**Background**

Technical schools teach industrial robotics, but a factory robot is too heavy, dear and dangerous for a classroom. They need a desktop six-axis robot arm that moves like a large one. Students should be able to work out its joint angles on paper, program it, and carry it to the next room.

**Goals**

- Carry 250 g at the tool face, at full reach, with every axis able to turn at 120°/s.
- Reach at least 240 mm from the base axis to the tool face, with at least 280° of turn at the base.
- Return to a taught point within ±1.5 mm.
- Hold the payload at full stretch for 5 minutes while a teacher explains.
- Run a stored lesson without a computer and show its state on the arm.
- Let a technician take off any link with hand tools.

**Constraints**

- 3,000 arms a year. Parts and assembly should cost under 350 euros.
- At most 1.2 kg, on a footprint of at most 120 x 120 mm, bolted to a bench plate with M4 screws.
- Students lean on it: it must survive 50 N sideways at the tool face, in any pose.
- No leads outside the arm, apart from supply and accessories.
- Supply: the schools' 12 V, 60 W mains adapters, with a 5.5 x 2.1 mm barrel plug.
- Tools mount on four M2.5 threads on a 30 mm circle, or on 4.8 mm construction-toy pins on an 8 mm grid. Accessories use four-pin plugs of 2.0 mm pitch or 2.54 mm jumper wires; programming is by USB-C.
- Dry classrooms, 10 to 35 °C.

We assemble and test in-house and have a small workshop with printers and a mill. Around us are sheet-metal shops, foundries, board assemblers, turners, moulders, cable makers, extruders and rubber shops.

**Design reasoning**

**What the arm has to hold**

1. *Lengths.* The upper arm is 100 mm, elbow to wrist 108 mm, and wrist to tool face 65.5 mm. Stretched out, that is 273 mm from the base axis, which the shoulder axis crosses.

2. *Holding torque.* At full reach the payload alone asks 0.25 × 9.81 × 0.273 = 0.67 N m of the shoulder. The arm's own weight adds about as much by estimate, giving 1.34 N m. The elbow needs about 0.65 N m, and wrist roll and pitch 0.18 N m each. If the load's centre lies 50 mm beyond the face, these become 1.46, 0.77 and 0.30 N m.

3. *The student's push.* 50 N sideways on a stretched arm is 50 × 0.273 = 13.7 N m at the shoulder. This load, not the payload, shapes the joints.

**Six axes a student can solve**

4. *Wrist.* The last three axes meet in one point, so position and orientation can be solved separately on paper. An offset wrist is easier to package but usually needs iteration.

5. *Motors at their joints.* Belts from motors at the shoulder would lighten the arm. But moving the 55 g elbow servo there saves only 0.055 × 9.81 × 0.1 = 0.05 N m of 1.34, and adds pulleys and tensioners. Each servo therefore sits at its own joint.

6. *A knee in the upper arm.* The elbow folds to 65° below level. There, at the knee's height, the forearm's underside passes about 15 mm from the upper arm's centre line, on the folding side. A straight arm would reach out to 22 mm, so the knee is set 20 mm off the line, away from the forearm.

**Drives the cost aim allows**

7. Six axes at 58 euros each would use up the whole cost aim, which rules out brushless motors with strain-wave gears. I take 12 V serial bus servos with metal gears, their own drivers and 12-bit output encoders.

| Axis | Needed, N m | Rated / peak, N m |
|---|---|---|
| J1 base | about 0.2, to accelerate | 0.97 / 2.9 |
| J2 shoulder | 1.34 to 1.46 | 1.57 / 3.1 |
| J3 elbow | 0.65 to 0.77 | 0.97 / 2.9 |
| J4, J5 wrist | 0.18 to 0.30 | 0.44 / 0.7 |
| J6 tool | by tool offset | 0.15 / 0.45 |

J1's servo would be overloaded at J2, and J6's at J5. J6 holds 250 g up to 0.15 / 2.45 = 61 mm off its axis.

**Joints that survive a shove**

8. *Forks at every pitch joint.* With a one-sided joint, the 13.7 N m would act inside a servo case 31 mm deep: at least 440 N on its small bearings. A fork spreads it over 47 mm, from the idler's bearing to the servo's, about 290 N a side. One arm is screwed to the servo's horn. The other carries a hollow idler in a 6802 bearing.

9. *Two bearings under the turntable.* Two 6805s sit 13.5 mm apart between centres, so that tilt stays off the servo's spline. With the arm upright, the student's push puts up to 50 × 342 / 13.5 = 1,270 N on each. That is a lot for a thin 6705, but about half the static rating of a 6805. Between the two seats the tube's wall is about 5 mm thick, so first mouldings must be cut open to look for voids.

10. *Torque into plastic.* Clamped plastic creeps and screws loosen. The horn screws therefore have shoulders that seat metal on metal in the horn and fill radial slots in the link. At J2's peak each carries 3.1 / (4 × 0.007) = 111 N over 4 x 3.5 mm, or 8 MPa.

**Leads inside, without slip rings**

11. A 280° sweep doesn't need a slip ring. Three flat leads roll in a channel 8 mm high under the turntable, which allows ±160°. At each pitch joint the leads pass through the idler's 12 mm bore. Moulded lugs stop J1 at ±163° and J4 at ±158°, before the leads wind up. Couplers under the covers let a link come off unopened.

12. All servos at peak would draw 3 × 2.7 + 2 × 0.75 + 0.6 = 10.2 A, and the adapter gives 5 A. A current shunt lets the controller slow the move above 4.5 A. Each of the four feeds has its own 3 A resettable fuse.

13. A bought 54 mm controller module with screen, keys and USB-C fills a bay in the base. A 24 mm module in the forearm serves the tool.

**Shells at 3,000 a year**

14. *PC-ABS, injection moulded.* Die-cast aluminium at equal walls weighs 2.4 times as much, and J2 has little torque to spare. Printing avoids tools, but 20 shell pieces an arm means 60,000 prints a year. Bent sheet doesn't give closed, rounded links.

15. *Shape for the mould.* Most walls are 2.1 to 2.5 mm, with 0.6° of draft outside and 1.1° inside. Upper arm, forearm and head split on their mid-plane. Ten of the 17 moulds then open and shut without slides, and each pitch joint's two covers come from one mould. Bearing seats and journals are milled afterwards, because draft agrees with neither a press fit nor a sliding one.

16. *Metal only where it works hard.* Horns and idlers are turned from 6061-T6 aluminium.

**Making**

- Moulded PC-ABS: base, turntable, links, covers, tool flange.
- Turned aluminium: six horns, three idlers.
- FR4 boards: power, bus and tool.
- Bought: servos, seven ball bearings, two controllers, leads, screws, brass inserts, stop button.

**Assembly**

1. Address and centre the servos; fit the horns of J1 to J4; press in bearings and melt in the inserts.
2. Screw J5 and J6 into the head and fit their horns from outside; close the head, press J6's bearing on to it and slide the tool flange over.
3. Close the forearm round J3, J4 and the tool board; fit the wrist fork, then the head.
4. Close the upper arm round J2.
5. Thread the base leads through the deck, and fit J1, boards, controller and bottom plate.
6. Lay the leads in their loop, thread them through the turntable and slide it in with its upper bearing. Screw it to its horn and fit the lid.
7. Slide in upper arm and forearm, fit idlers and horn screws, couple the leads, sweep every joint, and fit the covers.
8. Set J1 and J6 by their zero notches and the other joints with a gauge, and store the offsets.

For service, two covers, the horn screws, the couplers and an idler release the upper arm, forearm or head.

**Check against the brief**

- Payload 250 g: as drawn, J2 needs 1.34 of 1.57 N m. The changes at J4 move payload, head and fork, about 0.45 kg by estimate, 18 mm further out: 0.45 × 9.81 × 0.018 = 0.08 N m more. With the load's centre 50 mm beyond the face, that makes 1.46 + 0.08 = 1.54 N m, only 2% under the rating. To be checked with the weights of the changed parts; above 1.57 N m, J2 needs a stronger servo.
- 120°/s: set for all six drives; to be tested under load.
- Reach: met, 273 mm. Base turn: met, 320°.
- Repeatability: to be tested. One encoder step at J2, J3 and J5 adds up to 0.8 mm, before gear play. With the arm upright, the play at J1's two bearings can add 342 × 0.02 / 13.5 = 0.5 mm either way. That leaves 0.2 mm for gear play, or 0.04° at the shoulder, and less once the arm is longer. Servo gears often have more, so it has to be measured before release; if it is too much, the arm needs servos with less play.
- Five-minute hold: to be tested, in a room at 35 °C. By estimate J2 cuts out after about ten minutes, as the shells have no vents.
- Mass: about 1.1 kg by estimate; to be weighed. Footprint: met, 96 x 109 mm, with M4 holes.
- 50 N push: missed at J4's end stop and servo shaft. With the head bent across, 3.3 N m puts 300 N on 3.6 mm² of lug, 83 MPa, and it will crush. Between lead slot and bearing there is no room for stronger lugs, so they must move out to the facing ends of forearm and fork: 17 mm from the axis, 3.3 / 0.017 = 194 N on 10 mm² is 19 MPa, about a third of the yield of PC-ABS. J4 has only one bearing, so 50 × 0.121 = 6.1 N m of tilt can put about 600 N on its servo's shaft, 10 mm behind. That exceeds the 440 N avoided by the forks, so J4 needs a second bearing: 15 mm behind the first, and with 3 mm more between forearm and fork for the lugs, it takes 50 × 0.124 / 0.015 = 413 N. The arm grows by 18 mm, so the push bears up to 18 / 273 = 7% harder on J1 and J2, and J2 has more to hold. Elsewhere to be tested: upright, each J1 bearing sees up to 1.27 kN, about half its static rating. With the arm level, J1 gives way before 50 N, and at its end stop 13.7 N m means 360 N on 9 mm², or 40 MPa.
- Leads inside: met as drawn. Tool patterns: met, four M2.5 inserts on a 2 × 15 = 30 mm circle and nine 4.8 mm holes 8 mm apart. Accessory plugs and USB-C: met, with four-pin 2.0 mm and 2.54 mm sockets on base and forearm, and USB-C on both controllers. Supply: the 5.5 x 2.1 mm jack fits, but keeping peaks of 10.2 A under the adapter's 5 A rests on software that has yet to be written and proved.
- Stored lessons and display: provided for by the controller; software to be tested.
- Link removal with hand tools: met for the upper arm, forearm, head, turntable, tool flange and, once the forearm is opened, the wrist fork. With both rings of their bearings pressed in, turntable and tool flange would need a puller. One ring of each bearing therefore slides by hand with 0.02 mm of play, as at the idlers: the turntable lifts out with its upper bearing, and the flange leaves its bearing on the head. The added play has to be tested.
- Cost: not costed. Bus servos, shared covers and simple moulds serve it, but parts and assembly must be priced against the 350 euros before release.

I accept some weak spots. The joint gaps are unsealed, which suits only dry rooms. The bus socket's position must be checked on a controller module before boards are ordered.

**No brakes, a weak J4**

There are no brakes, so the arm sags when power or a servo cuts out. Stretched out and loaded, it then rests on a hand with 1.34 / 0.273 = 4.9 N at the tool face, or 1.34 / 0.05 = 27 N at 50 mm from the shoulder axis. This hazard stays open: how fast it drops has to be tested, and if that can hurt a hand, J2 and J3 each need a brake or a balance spring.

Pulling the plug cuts the drives, but puts a hand within the arm's reach. Each arm therefore comes with a latching stop button for 12 V and 5 A, on a lead with a barrel plug and socket that goes between adapter and arm. The lead to the arm is 0.6 m long, so that the button can stand 0.5 m from the base, beyond the arm's 273 mm and its tool. The arm sags after a stop too: labels on the button and at its plug, not in the model yet, must say to hold the arm before cutting the power, except in an emergency.

The model below has neither the second bearing nor the outer lugs at J4. How the longer forearm's shells are screwed together round that bearing, and how the head's lead passes it, has to be worked out. Both changes hold up its release.

design.py (build123d, millimetres) builds the pieces and their assembly, and ends with product, the parts list, where each made piece names the folder of its shop programs. Part 1 of 3:

FILE: design.py
"""Desktop six-axis robot arm: moulded PC-ABS links round six serial bus servos."""
from functools import cache
from math import acos, asin, atan2, cos, degrees, hypot, radians, sin, tan

from build123d import *


# ---- Axes. In each link's frame z is the pitch axis: +z is the driven side, -z the idler and cable side.
SHOULDER_HEIGHT, UPPER_LENGTH, FORE_LENGTH, FORE_DROP, TOOL_LENGTH = 136.5, 100, 107.5, 10, 65.5
POSE = {"J1": 41, "J2": 5.5, "J3": -152, "J4": 4, "J5": -108, "J6": -68}  # from the zero notches
LIMITS = {"J1": (-160, 160), "J2": (-75, 120), "J3": (-175, 65), "J4": (-155, 155), "J5": (-115, 115), "J6": (-175, 175)}
DRIVEN, IDLE = 1, -1
SIDES = (DRIVEN, IDLE)
RUN_GAP = 0.8  # between a link and each arm of the fork that carries it
# Guided by hand, the pitch joints end on their shells. J1 and J4, which wind up leads, end on moulded lugs, OVERRUN degrees past
# their limits. The turning lug runs between an inner and an outer radius; half is half the fixed lug's width
BASE_STOP, ROLL_STOP = dict(inner=35.3, outer=41.3, half=5.5), dict(inner=10, outer=12.1, half=1.5)
STOP_HEIGHT, STOP_GAP, OVERRUN = 2, 0.3, 3

# ---- Mouldings
WALL, THIN, RIB = 2.5, 2.1, 1.5
DRAFT, CORE_DRAFT, SEAT_DRAFT = 0.6, 1.1, 2  # outside, inside, and on the way in to a seat
LIP, LAND, PLAY, REVEAL = 1.2, 1.05, 0.15, 0.1  # stepped joint: height, outer land, side play and seam line
BEVEL_RISE, CREASE_R, LEAD_IN = 5, 1.5, 0.4
COVE, ROOT_R = 1.2, 0.6  # inside radius where two walls meet, and at the root of a rib or post
GATE_ROOM, GATE_RELIEF = 7, 0.6  # width and depth of the room for a gate's vestige
PILOT_D, PILOT_DEPTH, BOSS_D = 1.6, 5, 4.6  # for 2 mm tapping screws
CLEAR_D, WELL_D, WELL_BOSS_D, WELL_FLOOR = 2.3, 4.1, 6.2, 1.7  # screw wells
PIN_D, PIN_PITCH, PIN_DEPTH, PIN_COLLAR_D, PIN_COLLAR = 4.8, 8, 7.8, 6.2, 0.8  # LEGO Technic pin holes
NOTCH_W, NOTCH_L, NOTCH_DEPTH = 2, 4, 0.5  # zero marks

# ---- Drives, bearings and idlers. A servo's case lies behind z = 0, with its long side toward +x
BIG = dict(back=10.2, front=34.8, width=24.7, height=31, corner=3, collar_d=8, spline_d=5.9, spline=3.9, centre_screw=3,
           horn_d=20, horn=6.5, hub_d=10, recess_d=7.4, recess=2.4, bolt=3, bolt_r=7, shoulder_d=4, seat=3.5,
           holes=[(x, y) for x in (8.3, 31.5) for y in (10, -10)], under_head=4)  # M2 holes, in both faces
SMALL = dict(back=7, front=16, width=12, height=24.7, corner=2, collar_d=6.5, spline_d=4.95, spline=2.8, centre_screw=2,
             horn_d=15, horn=5, hub_d=8, recess_d=6.4, recess=2.1, bolt=2, bolt_r=5.65, shoulder_d=2.5, seat=2.5, port=21)
MEDIUM = dict(SMALL, back=9.5, front=24.5, width=20, height=23, port=17,  # takes the small horn
              holes=[(x, y) for x in (-7.5, 22.5) for y in (8, -8)], under_head=2.7)  # M2 holes, in the top face
# The small servo has two flat lugs on one side: each one's hole and root, along the case and behind its top
LUGS, LUG_R, LUG_THICK = {(4.5, 27.2): (4.5, 21), (-9.8, 7.6): (-3, 7.6)}, 2.5, 2
COLLAR, SPLINE_TEETH, SPLINE_DEPTH, HORN_HUB, HORN_GAP, HORN_SINK, SERVO_PLAY = 0.5, 25, 0.25, 1.5, 0.4, 1.2, 0.1
# Horn screws have an h8 shoulder that fills the width of a radial slot in the link and seats in a counterbore of the horn, metal on metal.
# The slots' flanks centre and drive the link (8 MPa at J2's peak), and no clamp on plastic has to last. No encoder sees play there,
# so at the horn's face the slots of J1 to J5 are SLOT_FIT of the shoulder's width, and the screw draws its shoulder in tight;
# along its slot each screw has SLOT_PLAY either way, for the scatter of the two hole circles
SHOULDER_SINK, SLOT_FIT, SLOT_PLAY = 0.5, 0.98, 0.2
BIG_PORTS = [(26, 5.6), (26, -5.6)]  # bus in and out; the other servos have theirs in the sides, at the depth "port"
NEST_TIES, WASHER = (-3, 27.5), 0.5
BASE_BEARING = dict(bore=25, outer=37, width=7, inner_land=28.8, outer_land=33.6)  # 6805
PITCH_BEARING = dict(bore=15, outer=24, width=5, inner_land=17.9, outer_land=21.5)  # 6802
ROLL_BEARING = dict(bore=25, outer=32, width=4, inner_land=27.4, outer_land=29.8)  # 6705
ROLL_SHOULDER_D = ROLL_BEARING["inner_land"] - 0.2
PRESS, GRIP = 0.06, 2.8  # interference, and the length of a moulded land that has no draft
IDLER_BORE, IDLER_PILOT_D, IDLER_SEAT, IDLER_FLANGE_D, IDLER_FLANGE, IDLER_BOLT_R = 12, 17, 4.4, 27.5, 2, 11.2
IDLER_CLOCK, IDLER_SLIP = 30, 0.02  # two screws flank the lead groove; the journal slides into its bearing by hand
LEAD_GROOVE, LEAD_WIDTH = 0.9, 4  # depth of the groove in each idle fork arm, and a flat lead's width

# ---- Base
BASE_HEIGHT, BASE_R, BASE_TAPER, BASE_EDGE = 85, 47.3, 2, 2
FOOT_HALF, FOOT_HEIGHT, FOOT_CORNER, FOOT_EDGE, FOOT_HOLE_D = 47.8, 4, 7, 0.8, 4.3  # holes for M4 bolts
POD_FRONT, POD_HALF, POD_HEIGHT, POD_CORNER, POD_BLEND = -60, 32.9, 70.5, 6, 3
FOOT_HOLES = [(x, y) for x in (-41, 41) for y in (-53, 41)]
CORE_SIZE, CORE_DEPTH, CORE_CORNER, CORE_Z = 54, 12.5, 5, 40.3  # M5Stack Basic module
# Its back is open: the rim's wall, the M-Bus socket's depth behind the rim and its offset toward the speaker
CORE_RIM, M_BUS_DEPTH, M_BUS_X = 1.5, 4.2, 19.7
BAY_BACK, RAIL_X, RAIL_THICK = -41, 19, 2.1
SLOT_Y, SLOT_Z, LABEL_Y, WINDOW_Y, WINDOW_TOP = (-47.6, -44.7), (21, 61), (-42.5, -39.5), -56.5, 62.7
ROOF_SLOT_HALF, ROOF_LABEL_Y, LABEL_DEPTH = 10.7, (-53.5, -50.2), 0.4
GRILLE_Y, GRILLE_TOP, GRILLE_STEP, GRILLE_PITCH, GRILLE_D = -53.6, 58.8, 2, 3.1, 1.3
PORT_X, PORT_Y, PORT_Z, PORT_WALL = 31.3, (-32.3, -17), (35.8, 65), 1.7
JACK_Z, JACK_WELL_D, JACK_HEIGHT, GROVE_Z = 28, 12.4, 6.5, (42.8, 56.2)
DECK_Z, CHANNEL_R, BASE_CABLE_AT = 77.5, (21, 41.8), (37, 122)  # cable channel under the turntable
# J1 runs in two 6805 bearings, back to back: one on the deck and, 13.5 lower, one in a tube under it
TUBE_D, LOWER_BEARING_Z, HORN_PILOT = 43.4, 64, 1.5
MOUNT_Z, MOUNT_FLANGE, MOUNT_EDGE, MOUNT_SCREWS = 58, 3.5, 4.5, [(23, -4), (19, 15), (-19, 15), (-23, -4)]
COLUMN_Z, COLUMNS = 36, [(x * side, y) for x, y in ((32, -4), (28, 22)) for side in (-1, 1)]
DECK_RIB_Z = 67.5
DECK_RIBS = [(0, -4), (180, 4), (38, 0), (142, 0), (245, 0), (295, 0)]  # direction, and distance from the axis
BOTTOM_PINS = [(2 * PIN_PITCH * i, 2 * PIN_PITCH * j) for i in (-1, 0, 1) for j in (-2, -1, 0, 1, 2)]

# ---- Turntable and shoulder fork
TABLE_R, TABLE_BOTTOM, TABLE_TOP, TABLE_LID = 44.5, -51, -33.5, 5.2
CHEEK_R, CHEEK_SEAM, CHEEK_FACE, CHEEK_BEVEL, CHEEK_BLEND = 24.8, 36.3, 44.5, 4.8, 2
CHEEK_SCREWS = [(0, 20.5)] + [(x, y) for x in (-19.2, 19.2) for y in (-18.5, -36)]
TABLE_SCREWS = [(x, z) for x in (-30.5, 30.5) for z in (-22, 22)]
TABLE_CABLE_R, LEAD_HOLE = 26, (8, 13)  # the holes in deck and turntable pass a plug beside two leads

# ---- Upper arm and elbow fork
ARM_R, ARM_HALF, ARM_BEVEL, KNEE, KNEE_R = 24.2, 28.5, 4.5, (20, 46), 22.3
CROTCH_Y, CROTCH_X, CROTCH_R = 47, 33, 8
PLATE_R, PLATE_SEAM, PLATE_FACE, BEVEL = 19.3, 37.8, 45.5, 4
PLATE_SCREWS = [(15.5, -11.7), (-15.5, -11.7), (17.2, -59.9), (-17.2, -56.1)]
ARM_SCREWS = [(-3, 19), (-3, -19), (44.5, 4), (43.5, -12.5)]  # along and across the servo

# ---- Forearm
FORE_R, FORE_HALF, FORE_REAR, FORE_END = 19.25, 32, -24.3, 54.6
FORE_SCREWS = [(x, -FORE_DROP + y * side) for x, y in ((-32.7, 12), (40, 14.8)) for side in (1, -1)]
HEADER_WINDOW, SOCKET_WINDOW, HEADER_LABEL = (6.6, 22.4, -24.5, -21.4), (23.6, 34.2, -24.5, -19.1), (3, 22, -22, -19.3)  # x0, x1, z0, z1
USB_WINDOW, USB_CHAMFER = (-15.8, -3, -21, -10), 0.6
ELBOW_SERVO_TURN, FORE_WALL, ROLL_HORN_X, ROLL_BEARING_X, ROLL_PLATE = 206.5, 4.3, 48.7, 49.6, 2
ROLL_RIBS, ROLL_RIB_DEPTH = (0, 4.2, 11.8), 2  # the roll bearing's rear shoulder, each side of its axis

# ---- Wrist fork, head and flange
FORK_R, FORK_LENGTH, FORK_ROOT, FORK_LID, FORK_SEAM = 18.8, 52.4, 15, 6, 25
FORK_SCREWS = [(x * side, y) for x, y in ((15, -8.7), (11.4, -43)) for side in (1, -1)]
FORK_LID_SCREWS = [(13, 13.5), (-13, -13.5)]
HEAD_R, HEAD_HALF, HEAD_TAIL, HEAD_BEVEL = 23.3, 19.2, -9.7, 2.6
BARREL_R, BARREL_END, BARREL_BLEND = 19, 47.3, 3
NOSE_ROOT, HEAD_RIBS = 45.6, (27.25, 41.5)
HEAD_SCREWS = [(-18.5, 16.5), (-18.5, -16.5), (10.5, 16.5), (28, -12.5)]
FLANGE_LENGTH, FLANGE_HORN, FLANGE_WELL = 17.7, 14.9, 5.4
SKIRT_R, FLANGE_LAND = 16.55, 13  # inside of the skirt, and the width of its four lands for the bearing
# Heat-set inserts M2.5 x 4 for a 3.5 hole. Their knurl is 4 across and melts in 0.25 a side; they are drawn at its root
INSERT_R, INSERT_D, INSERT_KNURL_D, INSERT_LENGTH = 15, 3.5, 4, 4

# ---- Boards
PCB, PCB_HOLE = 1.6, 2.2
POWER_Y, POWER_Z, POWER_SIZE, POWER_HOLES = -29, 42, (-28.6, 25, -24, 24), [(x, y) for x in (-8, 8) for y in (3, 13)]
# The bus board stands inside the controller's rim, with the M-Bus header on its front and all other connectors on its back
BUS_Y, BUS_SIZE, BUS_HOLES = -48.8, 50, [(x, y) for x in (-22.3, 22.3) for y in (-22.3, 22.3)]
TOOL_Z, TOOL_HOLES = -25.8, [(9.5, -12), (31.5, -2.5)]
TOOL_OUTLINE = [(-22, -25.9), (35, -25.9), (35, 1), (15, 1), (15, -8.5), (-22, -8.5)]
ATOM_SIZE, ATOM_HEIGHT, ATOM_AT = 24, 10, (-9.4, -13.9)  # M5Stack Atom module
PITCH, HEADER_HEIGHT, HEADER_DEPTH, HEADER_PIN, POST = 2.54, 2.5, 8.5, 5.5, 0.64  # 0.1 inch headers
M_BUS_PIN = 3  # the M-Bus socket is a low one
BUS_PLUG = dict(ways=3, pitch=2.5, width=9.9, thick=3.9, socket=4.9)  # Molex 5264 in 5267
WRIST_PLUG = dict(ways=3, pitch=2, width=7.9, thick=4.5, socket=4.5)  # JST PH
LINK_PLUG = dict(WRIST_PLUG, ways=9, width=19.9)
PLUG_NOSE, PLUG_IN, PLUG_OUT, SOCKET_HEIGHT = 3.2, 4.85, 2, 6
ATOM_WAYS = {"atom A": 4, "atom B": 5}
# Line couplers under the idle covers let a link come off unopened: their plug, their mouths across and along the arm,
# the cover's face, and whether they stand on edge
COUPLERS = {"J2": (BUS_PLUG, (-6.6, 0, 6.6), -31.5, CHEEK_FACE, True), "J3": (BUS_PLUG, (-5.8, 5.8), -38, PLATE_FACE, False),
            "J5": (WRIST_PLUG, (0,), -34.5, FORE_HALF, False)}
LINE_SOCKET, CRADLE_PLAY, CRADLE_WALL = 10, 0.25, 1.2
GROVE_SIZE, JACK_SIZE, BARREL_D, BARREL_PIN_D = (10, 7.8, 4.8), (9, 14, 11), 5.5, 2.1  # Grove HY2.0; DC jack 5.5 x 2.1
PORT_MOUTH, EDGE_MOUTH, TOOL_MOUTH = -29.4, 26.9, -28.4
FEEDS, FEED_PITCH = ["J1 feed", "J2 feed", "wrist feed", "J3 feed"], 10.5
# Connectors on each board as (x, y, turn): the middle of an upright one, the mouth of one that faces -y (on a board's back: +y)
POWER_PARTS = {"jack": (PORT_MOUTH, JACK_Z - POWER_Z, -90), "grove B": (PORT_MOUTH, GROVE_Z[0] - POWER_Z, -90),
               "grove C": (PORT_MOUTH, GROVE_Z[1] - POWER_Z, -90),
               "link": (3, -18.5, 0), **{feed: (19, FEED_PITCH * k - 19, 0) for k, feed in enumerate(FEEDS)}}
BUS_PARTS = {"left": (-EDGE_MOUTH, 0, 90), "right": (EDGE_MOUTH, 0, -90), "top": (0, EDGE_MOUTH, 0), "stack": (M_BUS_X, 0, -90),
             "link": (-3, -21, 0)}
TOOL_PARTS = {"io": (14.5, TOOL_MOUTH, 0), "tool": (28.9, TOOL_MOUTH, 0), "bus": (21.5, -2.8, 0),
              "roll": (25.7, -13.5, 90), "head": (31.7, -13.5, 90),
              "atom A": (ATOM_AT[0] - 8.9, -18 - PITCH / 2, 90), "atom B": (ATOM_AT[0] + 8.9, -18, 90)}

# ---- The controller's face and left side, about its middle
GLASS_SIZE, GLASS, SCREEN, KEY_SIZE, KEY_PITCH, KEY_Y = 50.6, 0.8, (-21, 21, -14.6, 16.2), (8.3, 5.2), 12, -21.5
POWER_KEY, USB_PORT, I2C_PORT = (9.9, 17.8, 3, 6.7), (-3.6, 5.4, 3.2, 6.4), (-18.5, -8.3, 1.4, 6.6)  # y0, y1, z0, z1
SPEAKER = (-7, 18, 2, M_BUS_DEPTH)  # inside the right wall

# ---- Sizes that follow
CHEEK_INNER, PLATE_INNER, FORK_INNER = ARM_HALF + RUN_GAP, FORE_HALF + RUN_GAP, HEAD_HALF + RUN_GAP
ARM_TURN = degrees(atan2(KNEE[1], KNEE[0]))
PLATE_TURN, PLATE_LENGTH = degrees(atan2(KNEE[0], UPPER_LENGTH - KNEE[1])), hypot(KNEE[0], UPPER_LENGTH - KNEE[1])
BASE_HORN_Z = LOWER_BEARING_Z + HORN_PILOT
TOOL_HORN_X = TOOL_LENGTH - FLANGE_HORN
ALONG_X = Plane(origin=(0, 0, 0), x_dir=(0, 1, 0), z_dir=(1, 0, 0))  # local x, y, z are y, z, x
ALONG_Y = Plane(origin=(0, 0, 0), x_dir=(1, 0, 0), z_dir=(0, 1, 0))  # local x, y, z are x, -z, y
FRONT = Plane.XZ  # local x, y, z are x, z, -y
ON_AXIS = [(0, 0)]
ADD, CUT, KEEP = Mode.ADD, Mode.SUBTRACT, Mode.INTERSECT
UPRIGHT = (Align.CENTER, Align.CENTER, Align.MIN)


def lean(height, draft=DRAFT):
    return abs(height) * tan(radians(draft))


def polar(r, angle, centre=(0, 0)):
    return (centre[0] + r * cos(radians(angle)), centre[1] + r * sin(radians(angle)))


def ring(r, count, start=45):
    return [polar(r, start + 360 * k / count) for k in range(count)]


def turned(spots, angle):
    return [polar(hypot(x, y), degrees(atan2(y, x)) + angle) for x, y in spots]


def behind_horn(servo):
    """From a horn's face to the top of its servo's case."""
    return servo["horn"] + COLLAR


def facing(side, y=0, turn=0):
    """The plane of a fork arm, with z outward."""
    return Plane(Pos(0, y) * Rot(0, 0, turn) * Rot(0, 0 if side == DRIVEN else 180, 0))


# ======================================================================== Outlines and features
def belt(circles):
    """The outline stretched round circles (x, y, r), given anticlockwise; r = 0 is a sharp corner."""
    pairs = list(zip(circles, circles[1:] + circles[:1]))
    normals = [degrees(atan2(b[1] - a[1], b[0] - a[0]) - acos((a[2] - b[2]) / hypot(b[0] - a[0], b[1] - a[1]))) for a, b in pairs]
    with BuildSketch() as sketch:
        with BuildLine():
            for (a, b), before, after in zip(pairs, normals[-1:] + normals, normals):
                if a[2]:
                    ThreePointArc(*[polar(a[2], before + (after - before) % 360 * k / 2, a) for k in range(3)])
                Line(polar(a[2], after, a), polar(b[2], after, b))
        make_face()
    return sketch.face()


def oblong(x0, x1, y0, y1, r=0, grow=0):
    corners = [(x0 + r, y0 + r), (x1 - r, y0 + r), (x1 - r, y1 - r), (x0 + r, y1 - r)]
    if r:
        return belt([(x, y, r + grow) for x, y in corners])
    return belt([(x + i * grow, y + j * grow, 0) for (x, y), (i, j) in zip(corners, ((-1, -1), (1, -1), (1, 1), (-1, 1)))])


def arch(radius, length, inset, end, corner=0):
    """A fork arm: round about its axis, widening by the draft down to its root."""
    x, y = radius + lean(length) - inset - corner, end + corner - length
    return belt([(0, 0, radius - inset), (-x, y, corner), (x, y, corner)])


def cheek_outline(inset, end=None):
    return arch(CHEEK_R, -TABLE_BOTTOM, inset, inset, 1.8 + 0.5 * inset)


def fork_outline(inset, end=None):
    return arch(FORK_R, FORK_LENGTH, inset, inset if end is None else end)


def plate_outline(inset, end=None):
    """An elbow plate where its cover meets it."""
    inset += lean(PLATE_SEAM)
    return belt([(0, 0, PLATE_R - inset), (0, -PLATE_LENGTH, KNEE_R - inset)])


def stack(outline, levels, mode=ADD, plane=Plane.XY):
    """A ruled body through outline(inset, ...) at each level (z, inset, ...)."""
    loft([plane.offset(z) * outline(*insets) for z, *insets in levels], ruled=True, mode=mode)


def bevelled(inset, face, bevel, rise=BEVEL_RISE, side=1):
    """Levels of a drafted wall that bevels in to a flat face, or of the surface that lies inset inside it."""
    slope = atan2(bevel, rise)
    knee, top, draft = face - rise - inset * tan(slope / 2), face - inset, CORE_DRAFT if inset else DRAFT
    return [(0, inset, inset), (side * knee, inset + lean(knee, draft), inset + lean(knee, draft)),
            (side * top, lean(knee) + bevel + inset * tan(radians(45) - slope / 2), inset + lean(top, draft))]


def soften(body, inset, up_to=1000):
    """On a wall's outer or inner skin, rounds the two creases of a bevel; an end face beyond x = up_to stays sharp."""
    if inset in (0, THIN, WALL):
        level = [edge for edge in body.edges() if edge.bounding_box().size.Z < 0.01 < abs(edge.center().Z)]
        fillet([edge for edge in level if edge.center().X < up_to - inset], COVE if inset else CREASE_R)


def cove(edges, level, plane=Plane.XY, r=COVE):
    """Rounds those of the edges that lie on one level: the corners round a floor or a ceiling."""
    fillet([edge for edge in edges if all(abs(plane.to_local_coords(edge @ t).Z - level) < 0.01 for t in (0, 0.5, 1))], r)


def footed(feature, floor, r=ROOT_R):
    """Ribs or bosses with a radius all round their roots, on a sole that is lost in the floor at z = floor."""
    way = 1 if floor > 0 else -1
    with BuildPart() as part:
        add(feature)
        pegs(ON_AXIS, 4 * BASE_R, floor + way * 0.02, floor + way)
        cove(part.edges(Select.NEW), floor + way * 0.02, r=r)
    return part.part


def block(x0, x1, y0, y1, tip, root, r=0, mode=ADD, plane=Plane.XY, draft=DRAFT):
    """A rib, pad or pocket that has its size at tip and grows by the draft toward root."""
    stack(lambda grow: oblong(x0, x1, y0, y1, r, grow), [(tip, 0), (root, lean(root - tip, draft))], mode, plane)


def pegs(spots, d, tip, root, mode=ADD, plane=Plane.XY, draft=DRAFT):
    """Round bosses or holes, d across at tip, that grow by the draft toward root."""
    with Locations(*[plane.location * Location((x, y, tip), (0 if root > tip else 180, 0, 0)) for x, y in spots]):
        if draft:
            Cone(d / 2, d / 2 + lean(root - tip, draft), abs(root - tip), align=UPRIGHT, mode=mode)
        else:
            Cylinder(d / 2, abs(root - tip), align=UPRIGHT, mode=mode)


def bores(spots, d, floor, mouth, plane=Plane.XY, lead_in=0, draft=0):
    """Holes from mouth to floor, with a lead-in chamfer at the mouth."""
    pegs(spots, d, floor, mouth, CUT, plane, draft)
    if lead_in:
        pegs(spots, d - 2 * lead_in, mouth + (2 if floor > mouth else -2) * lead_in, mouth, CUT, plane, 45)


def pilots(spots, floor, mouth, plane=Plane.XY):
    """Holes for tapping screws, countersunk a little."""
    bores(spots, PILOT_D - 2 * lean(mouth - floor), floor, mouth, plane, draft=DRAFT)
    pegs(spots, PILOT_D - 0.5, mouth + (0.5 if floor > mouth else -0.5), mouth, CUT, plane, 45)


def wall_bosses(spots, d, outline, tip, root, plane=Plane.XY):
    """In a room with this outline: screw bosses. One that would leave a slit is run fully into the wall."""
    for x, y in spots:
        reach, wall, _ = outline.outer_wire().distance_to_with_closest_points((x, y, outline.center().Z))
        if reach > d / 2 + 2.2:
            pegs([(x, y)], d, tip, root, CUT, plane)
        else:
            beyond = polar(d, degrees(atan2(wall.Y - y, wall.X - x)), (x, y))
            stack(lambda r: belt([(x, y, r), (*beyond, r)]), [(tip, d / 2), (root, d / 2 + lean(root - tip))], CUT, plane)


def wells(spots, seat, mouth, plane=Plane.XY):
    """Screw pockets from mouth down to a floor that bears on the other piece at seat."""
    floor = seat + (WELL_FLOOR if mouth > seat else -WELL_FLOOR)
    bores(spots, WELL_D, floor, mouth, plane, draft=DRAFT)
    bores(spots, CLEAR_D, seat, floor, plane)


def notch(plane, depth=NOTCH_DEPTH, length=NOTCH_L, width=NOTCH_W):
    """A zero mark: a round-ended groove that runs in from the edge at the plane's origin, along its -y."""
    stack(lambda grow: belt([(0, 2, width / 2 + 0.1 + grow), (0, width / 2 - length, width / 2 + grow)]), [(-depth, 0), (1, 0.1)], CUT,
          plane)


def pin_holes(spots, face, inward):
    """Holes for construction-toy pins, with a collar recess at each end."""
    for end in (face, face + inward * PIN_DEPTH):
        bores(spots, PIN_D, face + inward * PIN_DEPTH / 2, end, draft=CORE_DRAFT)
    bores(spots, PIN_COLLAR_D, face + inward * PIN_COLLAR, face)
    bores(spots, PIN_COLLAR_D, face + inward * (PIN_DEPTH - PIN_COLLAR), face + inward * PIN_DEPTH)


def shoulder_slots(width, spots, face, mouth, plane=Plane.XY):
    """Radial slots for the horn screws' shoulders: this wide at the horn's face, with a lead-in at the mouth."""
    r, wide = width / 2, width / 2 + lean(mouth - face)
    for x, y in spots:
        ends = [polar(way * SLOT_PLAY, degrees(atan2(y, x)), (x, y)) for way in SIDES]
        stack(lambda half: belt([(*end, half) for end in ends]), [(face, r), (mouth - 0.2, wide), (mouth, wide + 0.2)], CUT, plane)


def horn_holes(servo, face, outer, plane=Plane.XY, bolts=None):
    """Slots for the horn screws, and a hole for the centre screw's head."""
    shoulder_slots(SLOT_FIT * servo["shoulder_d"], bolts or ring(servo["bolt_r"], 4), face, outer, plane)
    bores(ON_AXIS, 2 * servo["centre_screw"], face, outer, plane, draft=DRAFT)


def lead_hole(r, tip, root, plane):
    block(r - LEAD_HOLE[0] / 2, r + LEAD_HOLE[0] / 2, -LEAD_HOLE[1] / 2, LEAD_HOLE[1] / 2, tip, root, 2, CUT, plane)


def stop_lug(stop, joint, angle, root):
    """The turning lug of an end stop, under a fork. At either end of the travel one flank lies flat on the fixed lug."""
    spread = 180 - LIMITS[joint][1] - OVERRUN
    flank = [(r, spread - degrees(asin(stop["half"] / r))) for r in (stop["inner"], stop["outer"])]
    corners = [polar(r, angle - aside) for r, aside in flank] + [polar(r, angle + aside) for r, aside in reversed(flank)]
    extrude(ALONG_Y.offset(root) * belt([(x, y, 0) for x, y in corners]), STOP_HEIGHT, dir=-ALONG_Y.z_dir, taper=DRAFT)


def horn_lands(servo, inner):
    """Two square lands on a fork's drafted inner face, one under each pair of horn screws."""
    half, y = 0.42 * servo["horn_d"], servo["bolt_r"] * sin(radians(45))
    for side in SIDES:
        block(-half, half, side * y - GRIP / 2, side * y + GRIP / 2, inner, inner + 1, draft=0)


# ======================================================================== Base
def pod_outline(inset):
    """The screen pod from the front."""
    r = POD_CORNER - inset
    top = POD_HALF - lean(POD_HEIGHT - POD_CORNER, BASE_TAPER) - POD_CORNER
    return belt([(inset - POD_HALF, 0, 0), (POD_HALF - inset, 0, 0), (top, POD_HEIGHT - POD_CORNER, r), (-top, POD_HEIGHT - POD_CORNER, r)])


def base_plan(inset, front):
    """The drum and the pod from above."""
    with BuildSketch() as plan:
        Circle(BASE_R - inset, mode=ADD)
        add(oblong(inset - POD_HALF, POD_HALF - inset, POD_FRONT + front, 0, COVE))
    return plan.face()


def bay_outline(grow):
    half = CORE_SIZE / 2 + 2 * PLAY
    return oblong(-half, half, CORE_Z - half, CORE_Z + half, CORE_CORNER + 2 * PLAY, grow)


@cache
def base_room():
    """The hollow of the base, open at the bottom."""
    ceiling, jack_y = DECK_Z - WALL, POWER_Y + JACK_HEIGHT
    with BuildPart() as room:
        pegs(ON_AXIS, 2 * (BASE_R - WALL - lean(ceiling, BASE_TAPER)), ceiling, 0, draft=BASE_TAPER)
        for y0, top in ((POD_FRONT + WALL, SLOT_Z[0] - 2), (BAY_BACK + RAIL_THICK, POD_HEIGHT - POD_CORNER)):
            half = POD_HALF - WALL - lean(top, BASE_TAPER)
            stack(lambda x, y: oblong(-x, x, y, 0), [(0, POD_HALF - WALL, y0 - lean(top)), (top, half, y0)])
        fillet([edge for edge in room.edges() if edge.center().Y < POD_FRONT + 2 * WALL and edge.bounding_box().size.Z > 1], COVE)
        relief = POD_FRONT + WALL - GATE_RELIEF - lean(SLOT_Z[0])
        block(-GATE_ROOM / 2, GATE_ROOM / 2, relief, 0, WALL + 1, 0, 1)  # clears the bottom plate's gate
        bay_top = bay_outline(-0.1).bounding_box().max.Y
        block(-BASE_R, BASE_R, BAY_BACK, BAY_BACK + RAIL_THICK - 0.4, CORE_Z - CORE_SIZE / 2, bay_top, mode=CUT)  # rails for the bus board
        fillet([edge for edge in room.edges(Select.NEW)
                if edge.bounding_box().size.Z > CORE_SIZE / 2 and abs(edge.center().X) > CORE_SIZE / 2], COVE)
        block(-RAIL_X, RAIL_X, BAY_BACK - 1, 0, bay_top, 0)  # between them the drum is open to the bay
        pegs(ON_AXIS, TUBE_D, LOWER_BEARING_Z, ceiling, CUT)
        cove(room.edges(), ceiling)
        block(PORT_X - PORT_WALL + 0.4, BASE_R, PORT_Y[0] - 4, PORT_Y[1] + WALL, PORT_Z[0] - PORT_WALL, ceiling, mode=CUT)
        r = JACK_WELL_D / 2 + PORT_WALL
        with BuildPart(mode=CUT):  # round the well for the power plug
            extrude(ALONG_X * belt([(jack_y, JACK_Z, r - 0.5), (jack_y, PORT_Z[0] + 4, r - 0.3)]), BASE_R)
            block(PORT_X - PORT_WALL + 0.6, BASE_R, -BASE_R, 0, JACK_Z - r, ceiling, mode=KEEP)
        with BuildPart(mode=Mode.PRIVATE) as ribs:
            for angle, aside in DECK_RIBS:
                block(TUBE_D / 2 - WALL, BASE_R, aside - RIB / 2, aside + RIB / 2, DECK_RIB_Z, DECK_Z,
                      plane=Plane.XY.rotated((0, 0, angle)))
        with BuildPart(mode=Mode.PRIVATE) as posts:
            pegs(MOUNT_SCREWS, BOSS_D + 1, MOUNT_Z - 1, DECK_Z)
            pegs(COLUMNS, BOSS_D + 2, COLUMN_Z - 1, DECK_Z)
        for feature in (ribs, posts):
            add(footed(feature.part, ceiling), mode=CUT)
        half = BASE_STOP["half"] - THIN  # cores out the stop lug
        block(-half, half, BASE_STOP["inner"] - STOP_GAP + THIN, CHANNEL_R[1] - COVE, BASE_HEIGHT - THIN, ceiling, COVE)
    return room.part


def make_base_shell():
    top_r, jack_y = BASE_R - lean(BASE_HEIGHT, BASE_TAPER), POWER_Y + JACK_HEIGHT
    with BuildPart() as base:
        Cone(BASE_R, top_r, BASE_HEIGHT, align=UPRIGHT, rotation=(0, 0, 90))
        fillet(base.edges().sort_by(Axis.Z)[-1], BASE_EDGE)
        extrude(FRONT.offset(10) * pod_outline(0), -POD_FRONT - 10)
        fillet([e for e in base.edges(Select.NEW) if e.center().Z > 1], POD_BLEND)
        with BuildPart() as foot:
            block(-FOOT_HALF, FOOT_HALF, POD_FRONT, FOOT_HALF, FOOT_HEIGHT, 0, FOOT_CORNER)
            fillet(foot.edges().group_by(Axis.Z)[-1], FOOT_EDGE)
        split(bisect_by=FRONT.offset(-POD_FRONT), keep=Keep.BOTTOM)
        add(base_room(), mode=CUT)
        bores(FOOT_HOLES, FOOT_HOLE_D, 0, FOOT_HEIGHT, draft=DRAFT)
        # Deck: cable channel with J1's stop lug at the rear, two bearing seats, lead hole, and cores that keep the walls even
        with BuildPart(mode=CUT) as channel:
            pegs(ON_AXIS, 2 * CHANNEL_R[1], DECK_Z, BASE_HEIGHT)
            block(-BASE_STOP["half"], BASE_STOP["half"], BASE_STOP["inner"] - STOP_GAP, BASE_R, BASE_HEIGHT, DECK_Z, ROOT_R, CUT)
            fillet([edge for edge in channel.edges(Select.NEW) if edge.bounding_box().size.Z > 1], ROOT_R)
        pegs(ON_AXIS, 2 * CHANNEL_R[0], DECK_Z + BASE_BEARING["width"], DECK_Z)
        cove(base.edges(), DECK_Z)
        bores(ON_AXIS, BASE_BEARING["outer"] + IDLER_SLIP, DECK_Z, DECK_Z + BASE_BEARING["width"], lead_in=LEAD_IN)
        lower_floor = LOWER_BEARING_Z + BASE_BEARING["width"]
        bores(ON_AXIS, BASE_BEARING["outer_land"], lower_floor, DECK_Z, draft=CORE_DRAFT)
        bores(ON_AXIS, BASE_BEARING["outer"] - PRESS, lower_floor, LOWER_BEARING_Z, lead_in=LEAD_IN)
        lead_hole(BASE_CABLE_AT[0], DECK_Z - WALL - COVE, DECK_Z + COVE, Plane.XY.rotated((0, 0, BASE_CABLE_AT[1])))
        bores(COLUMNS, BOSS_D - 1.2, COLUMN_Z + 8, DECK_Z, draft=DRAFT)
        bores(MOUNT_SCREWS, BOSS_D - 2, MOUNT_Z + 9, DECK_Z, draft=DRAFT)
        corners = [(PORT_X + 1.5, PORT_Y[1] - 6), (PORT_X + 4.7, PORT_Y[1] - 1), (PORT_X + 1.5, PORT_Y[1] - 1)]
        stack(lambda r: belt([(x, y, r) for x, y in corners]), [(PORT_Z[1] + WALL, 1), (BASE_HEIGHT, 1.2)], CUT)
        pilots(MOUNT_SCREWS, MOUNT_Z + 7, MOUNT_Z - 1)
        pilots(COLUMNS, COLUMN_Z + 6.3, COLUMN_Z - 1)
        # Bay for the controller, with stand-offs for the bus board
        with BuildPart(mode=CUT) as bay:
            stack(bay_outline, [(-BAY_BACK, -0.1), (-POD_FRONT, 0.1)], plane=FRONT)
            cove(bay.edges(), -BAY_BACK, FRONT, ROOT_R)
        spots = [(x, CORE_Z + y) for x, y in BUS_HOLES]
        pegs(spots, BOSS_D, -BUS_Y - PCB, -BAY_BACK, plane=FRONT)
        rim, edge = -POD_FRONT - CORE_DEPTH, BUS_SIZE / 2 + 2 * PLAY
        for x, z in spots:  # a rib runs from each past the board's edge, where the controller's rim sits on it
            end = CORE_Z + CORE_SIZE / 2 + 1 if z > CORE_Z else CORE_Z - CORE_SIZE / 2 + PLAY
            block(x - RIB / 2, x + RIB / 2, *sorted((z, end)), rim, -BAY_BACK, plane=FRONT)
        block(-edge, edge, CORE_Z - edge, CORE_Z + edge, -BUS_Y - PCB, rim, mode=CUT, plane=FRONT)
        pilots(spots, -BAY_BACK - RAIL_THICK - 1, -BUS_Y - PCB, FRONT)
        # Header slots and label recesses in both walls and the roof; the window on the left
        for side in SIDES:
            block(*SLOT_Y, *SLOT_Z, side * 26, side * 36, mode=CUT, plane=ALONG_X)
            wall = Plane(Pos(side * POD_HALF, 0) * Rot(0, -side * BASE_TAPER, 0) * ALONG_X.location)
            block(*LABEL_Y, *SLOT_Z, -side * LABEL_DEPTH, side * 0.3, mode=CUT, plane=wall, draft=5)
        block(WINDOW_Y, SLOT_Y[0] + 0.3, SLOT_Z[0], WINDOW_TOP, -26, -36, mode=CUT, plane=ALONG_X)
        block(-ROOF_SLOT_HALF, ROOF_SLOT_HALF, SLOT_Y[0] - 0.3, SLOT_Y[1] - 0.2, POD_HEIGHT - 4, POD_HEIGHT + 3, mode=CUT)
        block(-ROOF_SLOT_HALF, ROOF_SLOT_HALF, *ROOF_LABEL_Y, POD_HEIGHT - LABEL_DEPTH, POD_HEIGHT + 1, mode=CUT)
        grille = [(GRILLE_Y + i * GRILLE_STEP, GRILLE_TOP - GRILLE_PITCH * (k + 0.5 * (i == 0))) for i in (-1, 0, 1) for k in range(9)]
        bores(grille, GRILLE_D, 26, 36, ALONG_X, draft=DRAFT)
        # Pocket for the two Grove sockets and well for the power plug
        block(*PORT_Y, *PORT_Z, PORT_X, BASE_R, 1, CUT, ALONG_X)
        for z in GROVE_Z:
            block(POWER_Y - 0.2, POWER_Y + 5.4, z - 5.3, z + 5.3, PORT_X - 3, PORT_X + 1, mode=CUT, plane=ALONG_X)
        bores([(jack_y, JACK_Z)], JACK_WELL_D, PORT_X, BASE_R, ALONG_X, draft=DRAFT)
        bores([(jack_y, JACK_Z)], 7, PORT_X - 3, PORT_X, ALONG_X)
        notch(Plane((0, -top_r - 0.1, BASE_HEIGHT - 1), (1, 0, 0), (0, -1, -lean(1))), 0.6, 5.5, 2.8)
    return base.part


def servo_outline(servo, grow):
    return oblong(-servo["back"], servo["front"], -servo["width"] / 2, servo["width"] / 2, servo["corner"], grow)


BASE_SERVO = Plane.XY.rotated((0, 0, 90))
MOUNT_FLOOR = BASE_HORN_Z - behind_horn(BIG) - BIG["height"]
MOUNT_BOTTOM = MOUNT_FLOOR - COVE - THIN
MOUNT_POSTS = [(x, POWER_Z + y) for x, y in POWER_HOLES]


def make_servo_mount():
    """A tub that hangs the J1 servo under the deck and carries the power board."""
    bottom, sump, top = MOUNT_BOTTOM, MOUNT_BOTTOM + THIN, MOUNT_Z + WALL
    half, near, far = MOUNT_SCREWS[0][0] + MOUNT_EDGE, MOUNT_SCREWS[0][1], MOUNT_SCREWS[1][1]
    with BuildPart() as room:  # the case stands on four pads, clear of the rounded corner
        stack(lambda grow: servo_outline(BIG, grow),
              [(sump, SERVO_PLAY), (MOUNT_Z - 1, SERVO_PLAY + lean(MOUNT_Z - sump)), (MOUNT_Z, 0.8)], plane=BASE_SERVO)
        cove(room.edges(), sump)
        wall_bosses(BIG["holes"], BOSS_D, servo_outline(BIG, SERVO_PLAY), MOUNT_FLOOR, sump, BASE_SERVO)
    with BuildPart() as frame:  # the posts take the push on the sockets together
        pegs(MOUNT_POSTS, BOSS_D, -POWER_Y, BIG["back"] + 1, plane=FRONT)
        (x0, z0), (x1, z1) = MOUNT_POSTS[0], MOUNT_POSTS[-1]
        for web in [(x0, x1, z - RIB / 2, z + RIB / 2) for z in (z0, z1)] + [(x - RIB / 2, x + RIB / 2, z0, z1) for x in (x0, x1)]:
            block(*web, -POWER_Y - 4, BIG["back"] + 1, plane=FRONT)
        fillet([edge for edge in frame.edges() if 1 < edge.bounding_box().size.Y < -POWER_Y - BIG["back"] - 2], COVE)
    with BuildPart() as mount:
        stack(lambda grow: servo_outline(BIG, grow), [(bottom, THIN), (top, THIN + lean(top - bottom))], plane=BASE_SERVO)
        add(frame.part)
        fillet(mount.edges(Select.NEW), ROOT_R)
        split(bisect_by=Plane.XY.offset(MOUNT_Z), keep=Keep.BOTTOM)
        block(-half, half, near - MOUNT_EDGE, far + MOUNT_EDGE, MOUNT_Z - MOUNT_FLANGE, MOUNT_Z, MOUNT_EDGE)
        cove(mount.edges(Select.NEW), MOUNT_Z - MOUNT_FLANGE)
        add(room.part, mode=CUT)
        pilots(MOUNT_POSTS, BIG["back"] + 3, -POWER_Y, FRONT)
        bores(MOUNT_SCREWS, BOSS_D + 1 + 2 * PLAY, MOUNT_Z - 1, MOUNT_Z, lead_in=0.3)
        bores(MOUNT_SCREWS, CLEAR_D, MOUNT_Z - MOUNT_FLANGE, MOUNT_Z - 1)
        bores(BIG["holes"], CLEAR_D, bottom, MOUNT_FLOOR, BASE_SERVO)
        block(BIG_PORTS[0][0] - 5, BIG_PORTS[0][0] + 2.8, -11, 11, bottom, MOUNT_FLOOR, 1, CUT, BASE_SERVO)
    return mount.part


def make_bottom_plate():
    inset, edge = WALL + PLAY, lean(WALL, BASE_TAPER)
    with BuildPart() as plate:
        stack(base_plan, [(0, inset, inset), (WALL, inset + edge, inset + edge)])
        pegs(BOTTOM_PINS, PIN_COLLAR_D + 2.2, PIN_DEPTH, WALL)
        for x in sorted({x for x, _ in BOTTOM_PINS}):
            block(x - RIB / 2, x + RIB / 2, POD_FRONT + 6, 2 * 2 * PIN_PITCH, PIN_DEPTH - 1.5, WALL)
        pegs(COLUMNS, BOSS_D + 4.5, COLUMN_Z, WALL)
        pin_holes(BOTTOM_PINS, 0, 1)
        bores(COLUMNS, BOSS_D + 2 + 2 * PLAY, COLUMN_Z - 1, COLUMN_Z)
        wells(COLUMNS, COLUMN_Z - 1, 0)
    return plate.part


# ======================================================================== Fork arms and their covers
def idler_bolts(clock=IDLER_CLOCK):
    return ring(IDLER_BOLT_R, 3, clock)

def arm_pocket(plane, outline, inner, seam, screws, wall, servo=None):
    """Hollows a fork arm from outside: lip and bosses for its cover, and the seat of a horn or an idler."""
    rim, floor = seam + LIP, inner + wall
    stack(outline, [(seam, LAND + PLAY), (rim, LAND + PLAY + 0.02)], plane=plane)
    with BuildPart() as pocket:
        stack(outline, [(floor, wall + lean(rim - floor, 1)), (rim, wall)], plane=plane)
        cove(pocket.edges(), floor, plane)
        wall_bosses(screws, WELL_BOSS_D, outline(wall), rim, floor, plane)
        if servo:
            pegs(ON_AXIS, servo["horn_d"] + 2, inner + servo["seat"], floor, CUT, plane)
        else:
            pegs(ON_AXIS, IDLER_PILOT_D + 4, inner + IDLER_SEAT, floor, CUT, plane)
            pegs(idler_bolts(), BOSS_D, inner + IDLER_SEAT, floor, CUT, plane)
    add(pocket.part, mode=CUT)
    pilots(screws, rim - PILOT_DEPTH, rim, plane)
    if servo:
        horn_holes(servo, inner, inner + servo["seat"], plane)
    else:
        bores(ON_AXIS, IDLER_PILOT_D + PLAY, inner - 1, inner + IDLER_SEAT, plane, LEAD_IN, DRAFT)
        pilots(idler_bolts(), inner - 1, inner + IDLER_SEAT, plane)


def arm_rib(plane, x, y0, y1, floor, top, slope0, slope1):
    """A rib along a fork arm, under its cover, against a push from the side. Its ends run out over these lengths."""
    stack(lambda grow, a, b: oblong(x, x + RIB, a, b, grow=grow), [(floor, 0.15, y0, y1), (top, 0, y0 + slope0, y1 - slope1)], plane=plane)


def lead_groove(plane, joint, inner, reach, mode=CUT):
    """In an idle arm's inner face, from its tip to the idler's hole: the leads lie in it while the link slides in."""
    half = (len(COUPLERS[joint][1]) * LEAD_WIDTH + 1) / 2
    block(-half, half, -inner - LEAD_GROOVE, 0.5 - inner, 0, reach + 1, mode=mode, plane=Plane(plane.location * ALONG_Y.location))


def coupler_size(joint):
    """A line coupler's width and height as it lies."""
    plug, *_, on_edge = COUPLERS[joint]
    return (plug["socket"], plug["width"]) if on_edge else (plug["width"], plug["socket"])


def coupler_level(joint):
    """The height of a line coupler's axis."""
    return COUPLERS[joint][3] - THIN - CRADLE_PLAY - coupler_size(joint)[1] / 2


def cradle(plane, joint, floor):
    """Walls round a joint's line couplers. The end walls keep the plug in and take the leads' pull; the cover is the lid."""
    (_, across, mouth, *_), (width, height) = COUPLERS[joint], coupler_size(joint)
    half, level, wall = width / 2 + CRADLE_PLAY, coupler_level(joint), CRADLE_WALL
    y0, y1, top, seat = mouth - PLUG_OUT - CRADLE_PLAY, mouth + LINE_SOCKET + CRADLE_PLAY, level + 1.5, level - height / 2
    with BuildPart() as walls:
        block(across[0] - half - wall, across[-1] + half + wall, y0 - wall, y1 + wall, top, floor - 0.5, 1, plane=plane)
        for x in across:
            block(x - half, x + half, y0, y1, floor - 0.5, top, mode=CUT, plane=plane)
            block(x - wall / 2, x + wall / 2, y0 - wall / 2, y1 + wall / 2, seat, floor - 0.5, plane=plane)
            block(x - half + 1.6, x + half - 1.6, y0 - 2 * wall, y1 + 2 * wall, seat + 1.5, top, mode=CUT, plane=plane)
    add(walls.part)


def fork_gap(inner, servo, y0, y1, mode=CUT, less=0):
    """The drafted gap between the two arms of a fork."""
    half = lambda y: inner + 0.02 - less + (y + servo["horn_d"] / 2) * tan(radians(DRAFT))
    stack(lambda h: oblong(-60, 60, -h, h), [(y0, half(y0)), (y1, half(y1))], mode, ALONG_Y)


def cover_form(outline, depth, bevel, inset):
    with BuildPart() as form:
        stack(outline, bevelled(inset, depth, bevel))
        soften(form, inset)
    return form.part


def make_cover(outline, depth, bevel, screws):
    with BuildPart() as room:
        add(cover_form(outline, depth, bevel, THIN))
        wall_bosses(screws, WELL_BOSS_D, outline(THIN), LIP, depth)
        stack(outline, [(0, LAND), (LIP, LAND + 0.02)])
    with BuildPart() as cover:
        add(cover_form(outline, depth, bevel, 0))
        split(bisect_by=Plane.XY.offset(REVEAL))
        add(room.part, mode=CUT)
        wells(screws, LIP, depth)
    return cover.part


SHOULDER_COVER = (cheek_outline, CHEEK_FACE - CHEEK_SEAM, CHEEK_BEVEL, CHEEK_SCREWS)
ELBOW_COVER = (plate_outline, PLATE_FACE - PLATE_SEAM, BEVEL, PLATE_SCREWS)
WRIST_COVER = (fork_outline, FORE_HALF - FORK_SEAM, BEVEL - 0.4, FORK_SCREWS)


def make_shoulder_cover():
    return make_cover(*SHOULDER_COVER)


def make_elbow_cover():
    return make_cover(*ELBOW_COVER)


def make_wrist_cover():
    return make_cover(*WRIST_COVER)


# ======================================================================== Turntable
TABLE_SEAM, TABLE_FLOOR = TABLE_TOP - TABLE_LID, TABLE_BOTTOM + WALL
TABLE_HORN, TABLE_SHOULDER = BASE_HORN_Z - SHOULDER_HEIGHT, DECK_Z + BASE_BEARING["width"] - SHOULDER_HEIGHT
TABLE_RIB_TOP, TABLE_RIB_X, TABLE_RIB_Z = TABLE_SEAM - 0.5, 6, 8
TABLE_CORES, TABLE_CORE_D = [(x, z) for x in (-26, 26) for z in (-32, 32)], 2.4  # keep the corners thin
CHEEK_WINDOW = (8, 20, TABLE_FLOOR + 1.2, TABLE_FLOOR + 8)  # for the leads and their plugs
LID_RIB_X = 14


def table_d(y, inset=0):
    return 2 * (TABLE_R - inset - lean(y - TABLE_BOTTOM))


def journal(bearing, tip, shoulder, plane, over=PRESS):
    """For a bearing's inner ring, with a lead-in: this much over the ring's bore."""
    pegs(ON_AXIS, bearing["bore"] + over, tip + LEAD_IN, shoulder, plane=plane, draft=0)
    pegs(ON_AXIS, bearing["bore"] + over - 2 * LEAD_IN, tip, tip + LEAD_IN, plane=plane, draft=45)


def hub(bearing, servo, shoulder, root, horn, top, bolts=None):
    """The journal under a fork: its shoulder stands on a bearing, and it is screwed to a horn."""
    pegs(ON_AXIS, bearing["inner_land"] - 0.2, shoulder, root, plane=ALONG_Y, draft=SEAT_DRAFT)
    if bearing is BASE_BEARING:  # slides into the lower bearing; the upper one is pressed on and lifts out with the turntable
        journal(bearing, horn - HORN_SINK, shoulder, ALONG_Y, -IDLER_SLIP)
        journal(bearing, shoulder - bearing["width"], shoulder, ALONG_Y)
    else:  # the wrist fork's bearing comes out with it when the forearm is opened
        journal(bearing, horn - HORN_SINK, shoulder, ALONG_Y)
    bores(ON_AXIS, servo["horn_d"] + 0.2, horn, horn - HORN_SINK, ALONG_Y, 0.3)
    with BuildPart() as well:
        pegs(ON_AXIS, bearing["bore"] - 2 * THIN, horn + servo["seat"], top, plane=ALONG_Y)
        beside_heads = bearing["bore"] / 2 - THIN - servo["bolt_r"] - servo["bolt"]
        cove(well.edges(), horn + servo["seat"], ALONG_Y, min(COVE, beside_heads - 0.1))
    add(well.part, mode=CUT)
    horn_holes(servo, horn, horn + servo["seat"], ALONG_Y, bolts)


def make_turntable():
    rim = TABLE_SEAM + LIP
    with BuildPart() as lip:
        pegs(ON_AXIS, table_d(rim, LAND + PLAY), rim, TABLE_SEAM, plane=ALONG_Y)
        fork_gap(CHEEK_INNER, BIG, TABLE_SEAM, rim, KEEP, less=LAND + PLAY + 0.25)
    with BuildPart() as chamber:
        pegs(ON_AXIS, table_d(rim, WALL + 0.1), TABLE_FLOOR, rim, plane=ALONG_Y)
        fork_gap(CHEEK_INNER, BIG, TABLE_FLOOR, rim, KEEP)
        pegs(TABLE_SCREWS, BOSS_D, rim, TABLE_FLOOR, CUT, ALONG_Y)
        for x in (-TABLE_RIB_X, 0, TABLE_RIB_X):  # webs from the hub to the cheeks, and ribs to the rim; one is left out for the leads
            block(x - WALL / 2, x + WALL / 2, -TABLE_R, TABLE_R, TABLE_RIB_TOP, TABLE_FLOOR, mode=CUT, plane=ALONG_Y)
        for x0, z in ((-TABLE_R, -TABLE_RIB_Z), (0, TABLE_RIB_Z)):
            block(x0, TABLE_R, z - RIB / 2, z + RIB / 2, TABLE_RIB_TOP, TABLE_FLOOR, mode=CUT, plane=ALONG_Y)
        pegs(ON_AXIS, BASE_BEARING["bore"], TABLE_RIB_TOP, TABLE_FLOOR, CUT, ALONG_Y, CORE_DRAFT)
        cove(chamber.edges(), TABLE_FLOOR, ALONG_Y, 0.8)
    with BuildPart() as trim:  # what lies outside the disc
        slab(-60, 60, -60, 60, TABLE_BOTTOM, TABLE_TOP + 2 * CHEEK_BLEND, plane=ALONG_Y)
        pegs(ON_AXIS, table_d(TABLE_TOP + 2 * CHEEK_BLEND), TABLE_TOP + 2 * CHEEK_BLEND, TABLE_BOTTOM, CUT, ALONG_Y)
    with BuildPart() as table:
        slab(-50, 50, -CHEEK_SEAM, CHEEK_SEAM, TABLE_BOTTOM, TABLE_TOP, plane=ALONG_Y)
        extrude(cheek_outline(0), CHEEK_SEAM, both=True)
        roots = table.edges().filter_by(Axis.Z).filter_by_position(Axis.Y, TABLE_TOP - 0.01, TABLE_TOP + 0.01)
        fillet([edge for edge in roots if abs(edge.center().X) < CHEEK_R + 1], CHEEK_BLEND)
        add(trim.part, mode=CUT)
        fork_gap(CHEEK_INNER, BIG, TABLE_SEAM, CHEEK_R + 1)
        horn_lands(BIG, CHEEK_INNER)
        add(lip.part)
        add(chamber.part, mode=CUT)
        hub(BASE_BEARING, BIG, TABLE_SHOULDER, TABLE_BOTTOM, TABLE_HORN, TABLE_RIB_TOP)
        pilots(TABLE_SCREWS, TABLE_FLOOR + 0.5, rim, ALONG_Y)
        bores(TABLE_CORES, TABLE_CORE_D, TABLE_TOP - WALL, TABLE_BOTTOM, ALONG_Y, draft=DRAFT)
        lead_hole(-TABLE_CABLE_R, TABLE_BOTTOM, TABLE_FLOOR, ALONG_Y)
        stop_lug(BASE_STOP, "J1", 0, TABLE_BOTTOM)  # passes over the leads, which stand on edge on the deck
        arm_pocket(facing(DRIVEN), cheek_outline, CHEEK_INNER, CHEEK_SEAM, CHEEK_SCREWS, WALL, BIG)
        arm_pocket(facing(IDLE), cheek_outline, CHEEK_INNER, CHEEK_SEAM, CHEEK_SCREWS, WALL)
        block(*CHEEK_WINDOW, CHEEK_INNER - 1, CHEEK_SEAM, 1, CUT, facing(IDLE))
        lead_groove(facing(IDLE), "J2", CHEEK_INNER, CHEEK_R)
        cradle(facing(IDLE), "J2", CHEEK_INNER + WALL)
        notch(Plane((table_d(TABLE_SEAM) / 2, TABLE_SEAM, 0), (0, 0, -1), (1, lean(1), 0)))
    return table.part


def make_turntable_lid():
    rim = TABLE_SEAM + LIP
    with BuildPart() as room:
        pegs(ON_AXIS, table_d(TABLE_TOP, WALL), TABLE_TOP - THIN, TABLE_SEAM, plane=ALONG_Y)
        block(-60, 60, WALL - CHEEK_INNER, CHEEK_INNER - WALL, TABLE_TOP - THIN, TABLE_SEAM, mode=KEEP, plane=ALONG_Y)
        pegs(TABLE_SCREWS, WELL_BOSS_D, rim, TABLE_TOP, CUT, ALONG_Y)
        for x in (-LID_RIB_X, LID_RIB_X):
            block(x - 0.6, x + 0.6, -CHEEK_INNER, CHEEK_INNER, rim, TABLE_TOP, mode=CUT, plane=ALONG_Y)
    with BuildPart() as rebate:
        pegs(ON_AXIS, table_d(rim, LAND), rim, TABLE_SEAM, plane=ALONG_Y)
        fork_gap(CHEEK_INNER, BIG, TABLE_SEAM, rim, KEEP, less=LAND + 0.25)
        block(LID_RIB_X - GATE_ROOM / 2, LID_RIB_X + GATE_ROOM / 2, -CHEEK_INNER, -TABLE_RIB_Z, TABLE_SEAM, rim, mode=CUT,
              plane=ALONG_Y)  # the rim keeps its whole width over the gate
    with BuildPart() as lid:
        pegs(ON_AXIS, table_d(TABLE_TOP), TABLE_TOP, TABLE_SEAM + REVEAL, plane=ALONG_Y)
        block(-60, 60, 0.45 - CHEEK_INNER, CHEEK_INNER - 0.45, TABLE_TOP, TABLE_SEAM, mode=KEEP, plane=ALONG_Y)
        add(room.part, mode=CUT)
        add(rebate.part, mode=CUT)
        wells(TABLE_SCREWS, rim, TABLE_TOP, ALONG_Y)
    return lid.part


# ======================================================================== Clamshell links
def seam_face(form, inset, side):
    return form(inset, side).faces().filter_by(Plane.XY).sort_by(Axis.Z)[0 if side == DRIVEN else -1]


def clamshell(form, room, side, screws, face, pilot=15):
    """One half of a link. The driven half has the lip and the pilot holes, the idle half the rebate and the screw wells."""
    add(form(0, side))
    split(bisect_by=Plane.XY.offset(side * REVEAL / 2), keep=Keep.TOP if side == DRIVEN else Keep.BOTTOM)
    if side == DRIVEN:
        extrude(Pos(0, 0, REVEAL / 2) * seam_face(form, LAND + PLAY, side), LIP + REVEAL / 2, dir=(0, 0, -1))
    else:
        extrude(seam_face(form, LAND, side), LIP, dir=(0, 0, -1), mode=CUT)
    add(room, mode=CUT)
    if side == DRIVEN:
        pilots(screws, pilot, -LIP)
    else:
        wells(screws, -LIP, -face)


def hollow(form, wall, side, screws, face, blend=0):
    """Starts the room inside one half of a link, with its screw bosses, which blend into the wall by this radius."""
    add(form(wall, side))
    if side == DRIVEN:
        extrude(seam_face(form, wall, side), LIP, dir=(0, 0, -1))
    for screw in screws:
        wall_bosses([screw], BOSS_D if side == DRIVEN else WELL_BOSS_D, seam_face(form, wall, side), -LIP, side * face)
        if blend:
            fillet([edge for edge in edges(Select.NEW) if abs(edge.center().Z + LIP) > 0.01], blend)


def servo_nest(servo, plane, half, depth, pads=(), floor=None):
    """In a driven half's room: a wall round a servo, a big one's tied to the shell, and the ring and pads that its case sits on.
    The wall closes to the case's size at the seat, and two screws draw the case in."""
    top, root = half + RUN_GAP - behind_horn(servo), half + 5
    tip = top - depth
    with BuildPart() as frame:
        block(-servo["back"] - 4, servo["front"] + 4, -RIB / 2, RIB / 2, tip, root, plane=plane)
        stack(lambda grow: servo_outline(servo, grow), [(tip, RIB + 0.15), (root, RIB + 0.15 + lean(root - tip))], plane=plane)
        for y0, y1 in ((1.2, servo["width"]), (-servo["width"], -7)):  # open at the far corners
            block(servo["front"] - servo["corner"] - 3, servo["front"] + 3, y0, y1, root, tip, mode=CUT, plane=plane)
        for x in NEST_TIES if servo is BIG else ():
            block(x - RIB / 2, x + RIB / 2, -2 * servo["width"], 2 * servo["width"], tip + 1.5, root, plane=plane)
        stack(lambda grow: servo_outline(servo, grow),
              [(tip, 0.45), (tip + 1, SERVO_PLAY), (top - 1, 0), (top, 0), (root, -lean(root - top))], CUT, plane)
    add(footed(frame.part, floor) if floor else frame.part, mode=CUT)
    pegs(ON_AXIS, servo["horn_d"] + 2 * (HORN_GAP + RIB), top, root, CUT)
    pegs(servo["holes"][:2], WELL_BOSS_D, top, root, CUT, plane)
    if pads:
        pegs(pads, BOSS_D + 0.8, top, root, CUT, plane)


def horn_port(servo, half, plane):
    """The hole for the horn, and the two servo screws beside it."""
    top = half + RUN_GAP - behind_horn(servo)
    bores(ON_AXIS, servo["horn_d"] + 2 * HORN_GAP, top, half, draft=CORE_DRAFT)
    bores(servo["holes"][:2], CLEAR_D, top, half, plane, draft=DRAFT)
    for x, y in servo["holes"][:2]:
        stack(lambda r: belt([(x, y, r), (x / 2, y / 2, r)]), [(top + servo["under_head"], 2.2), (half, 2.25)], CUT, plane)


def bearing_boss(half, servo, posts, floor=None):
    """In an idle half's room: the boss for the pitch bearing and the posts that hold the servo down."""
    with BuildPart() as boss:
        pegs(ON_AXIS, PITCH_BEARING["outer"] + 2 * THIN, PITCH_BEARING["width"] + 1.1 - half, -half)
    add(footed(boss.part, floor) if floor else boss.part, mode=CUT)
    pegs(posts, 3.4, half + RUN_GAP - behind_horn(servo) - servo["height"], -PLATE_SEAM, CUT)


def bearing_seat(half):
    bores(ON_AXIS, PITCH_BEARING["outer"] - PRESS, PITCH_BEARING["width"] - half, -half, lead_in=LEAD_IN)
    bores(ON_AXIS, PITCH_BEARING["outer_land"], PITCH_BEARING["width"] + 1.1 - half, -half, draft=SEAT_DRAFT)


# ---- Upper arm
ARM_SERVO = Plane.XY.rotated((0, 0, ARM_TURN))
ARM_BOSSES = turned(ARM_SCREWS, ARM_TURN)
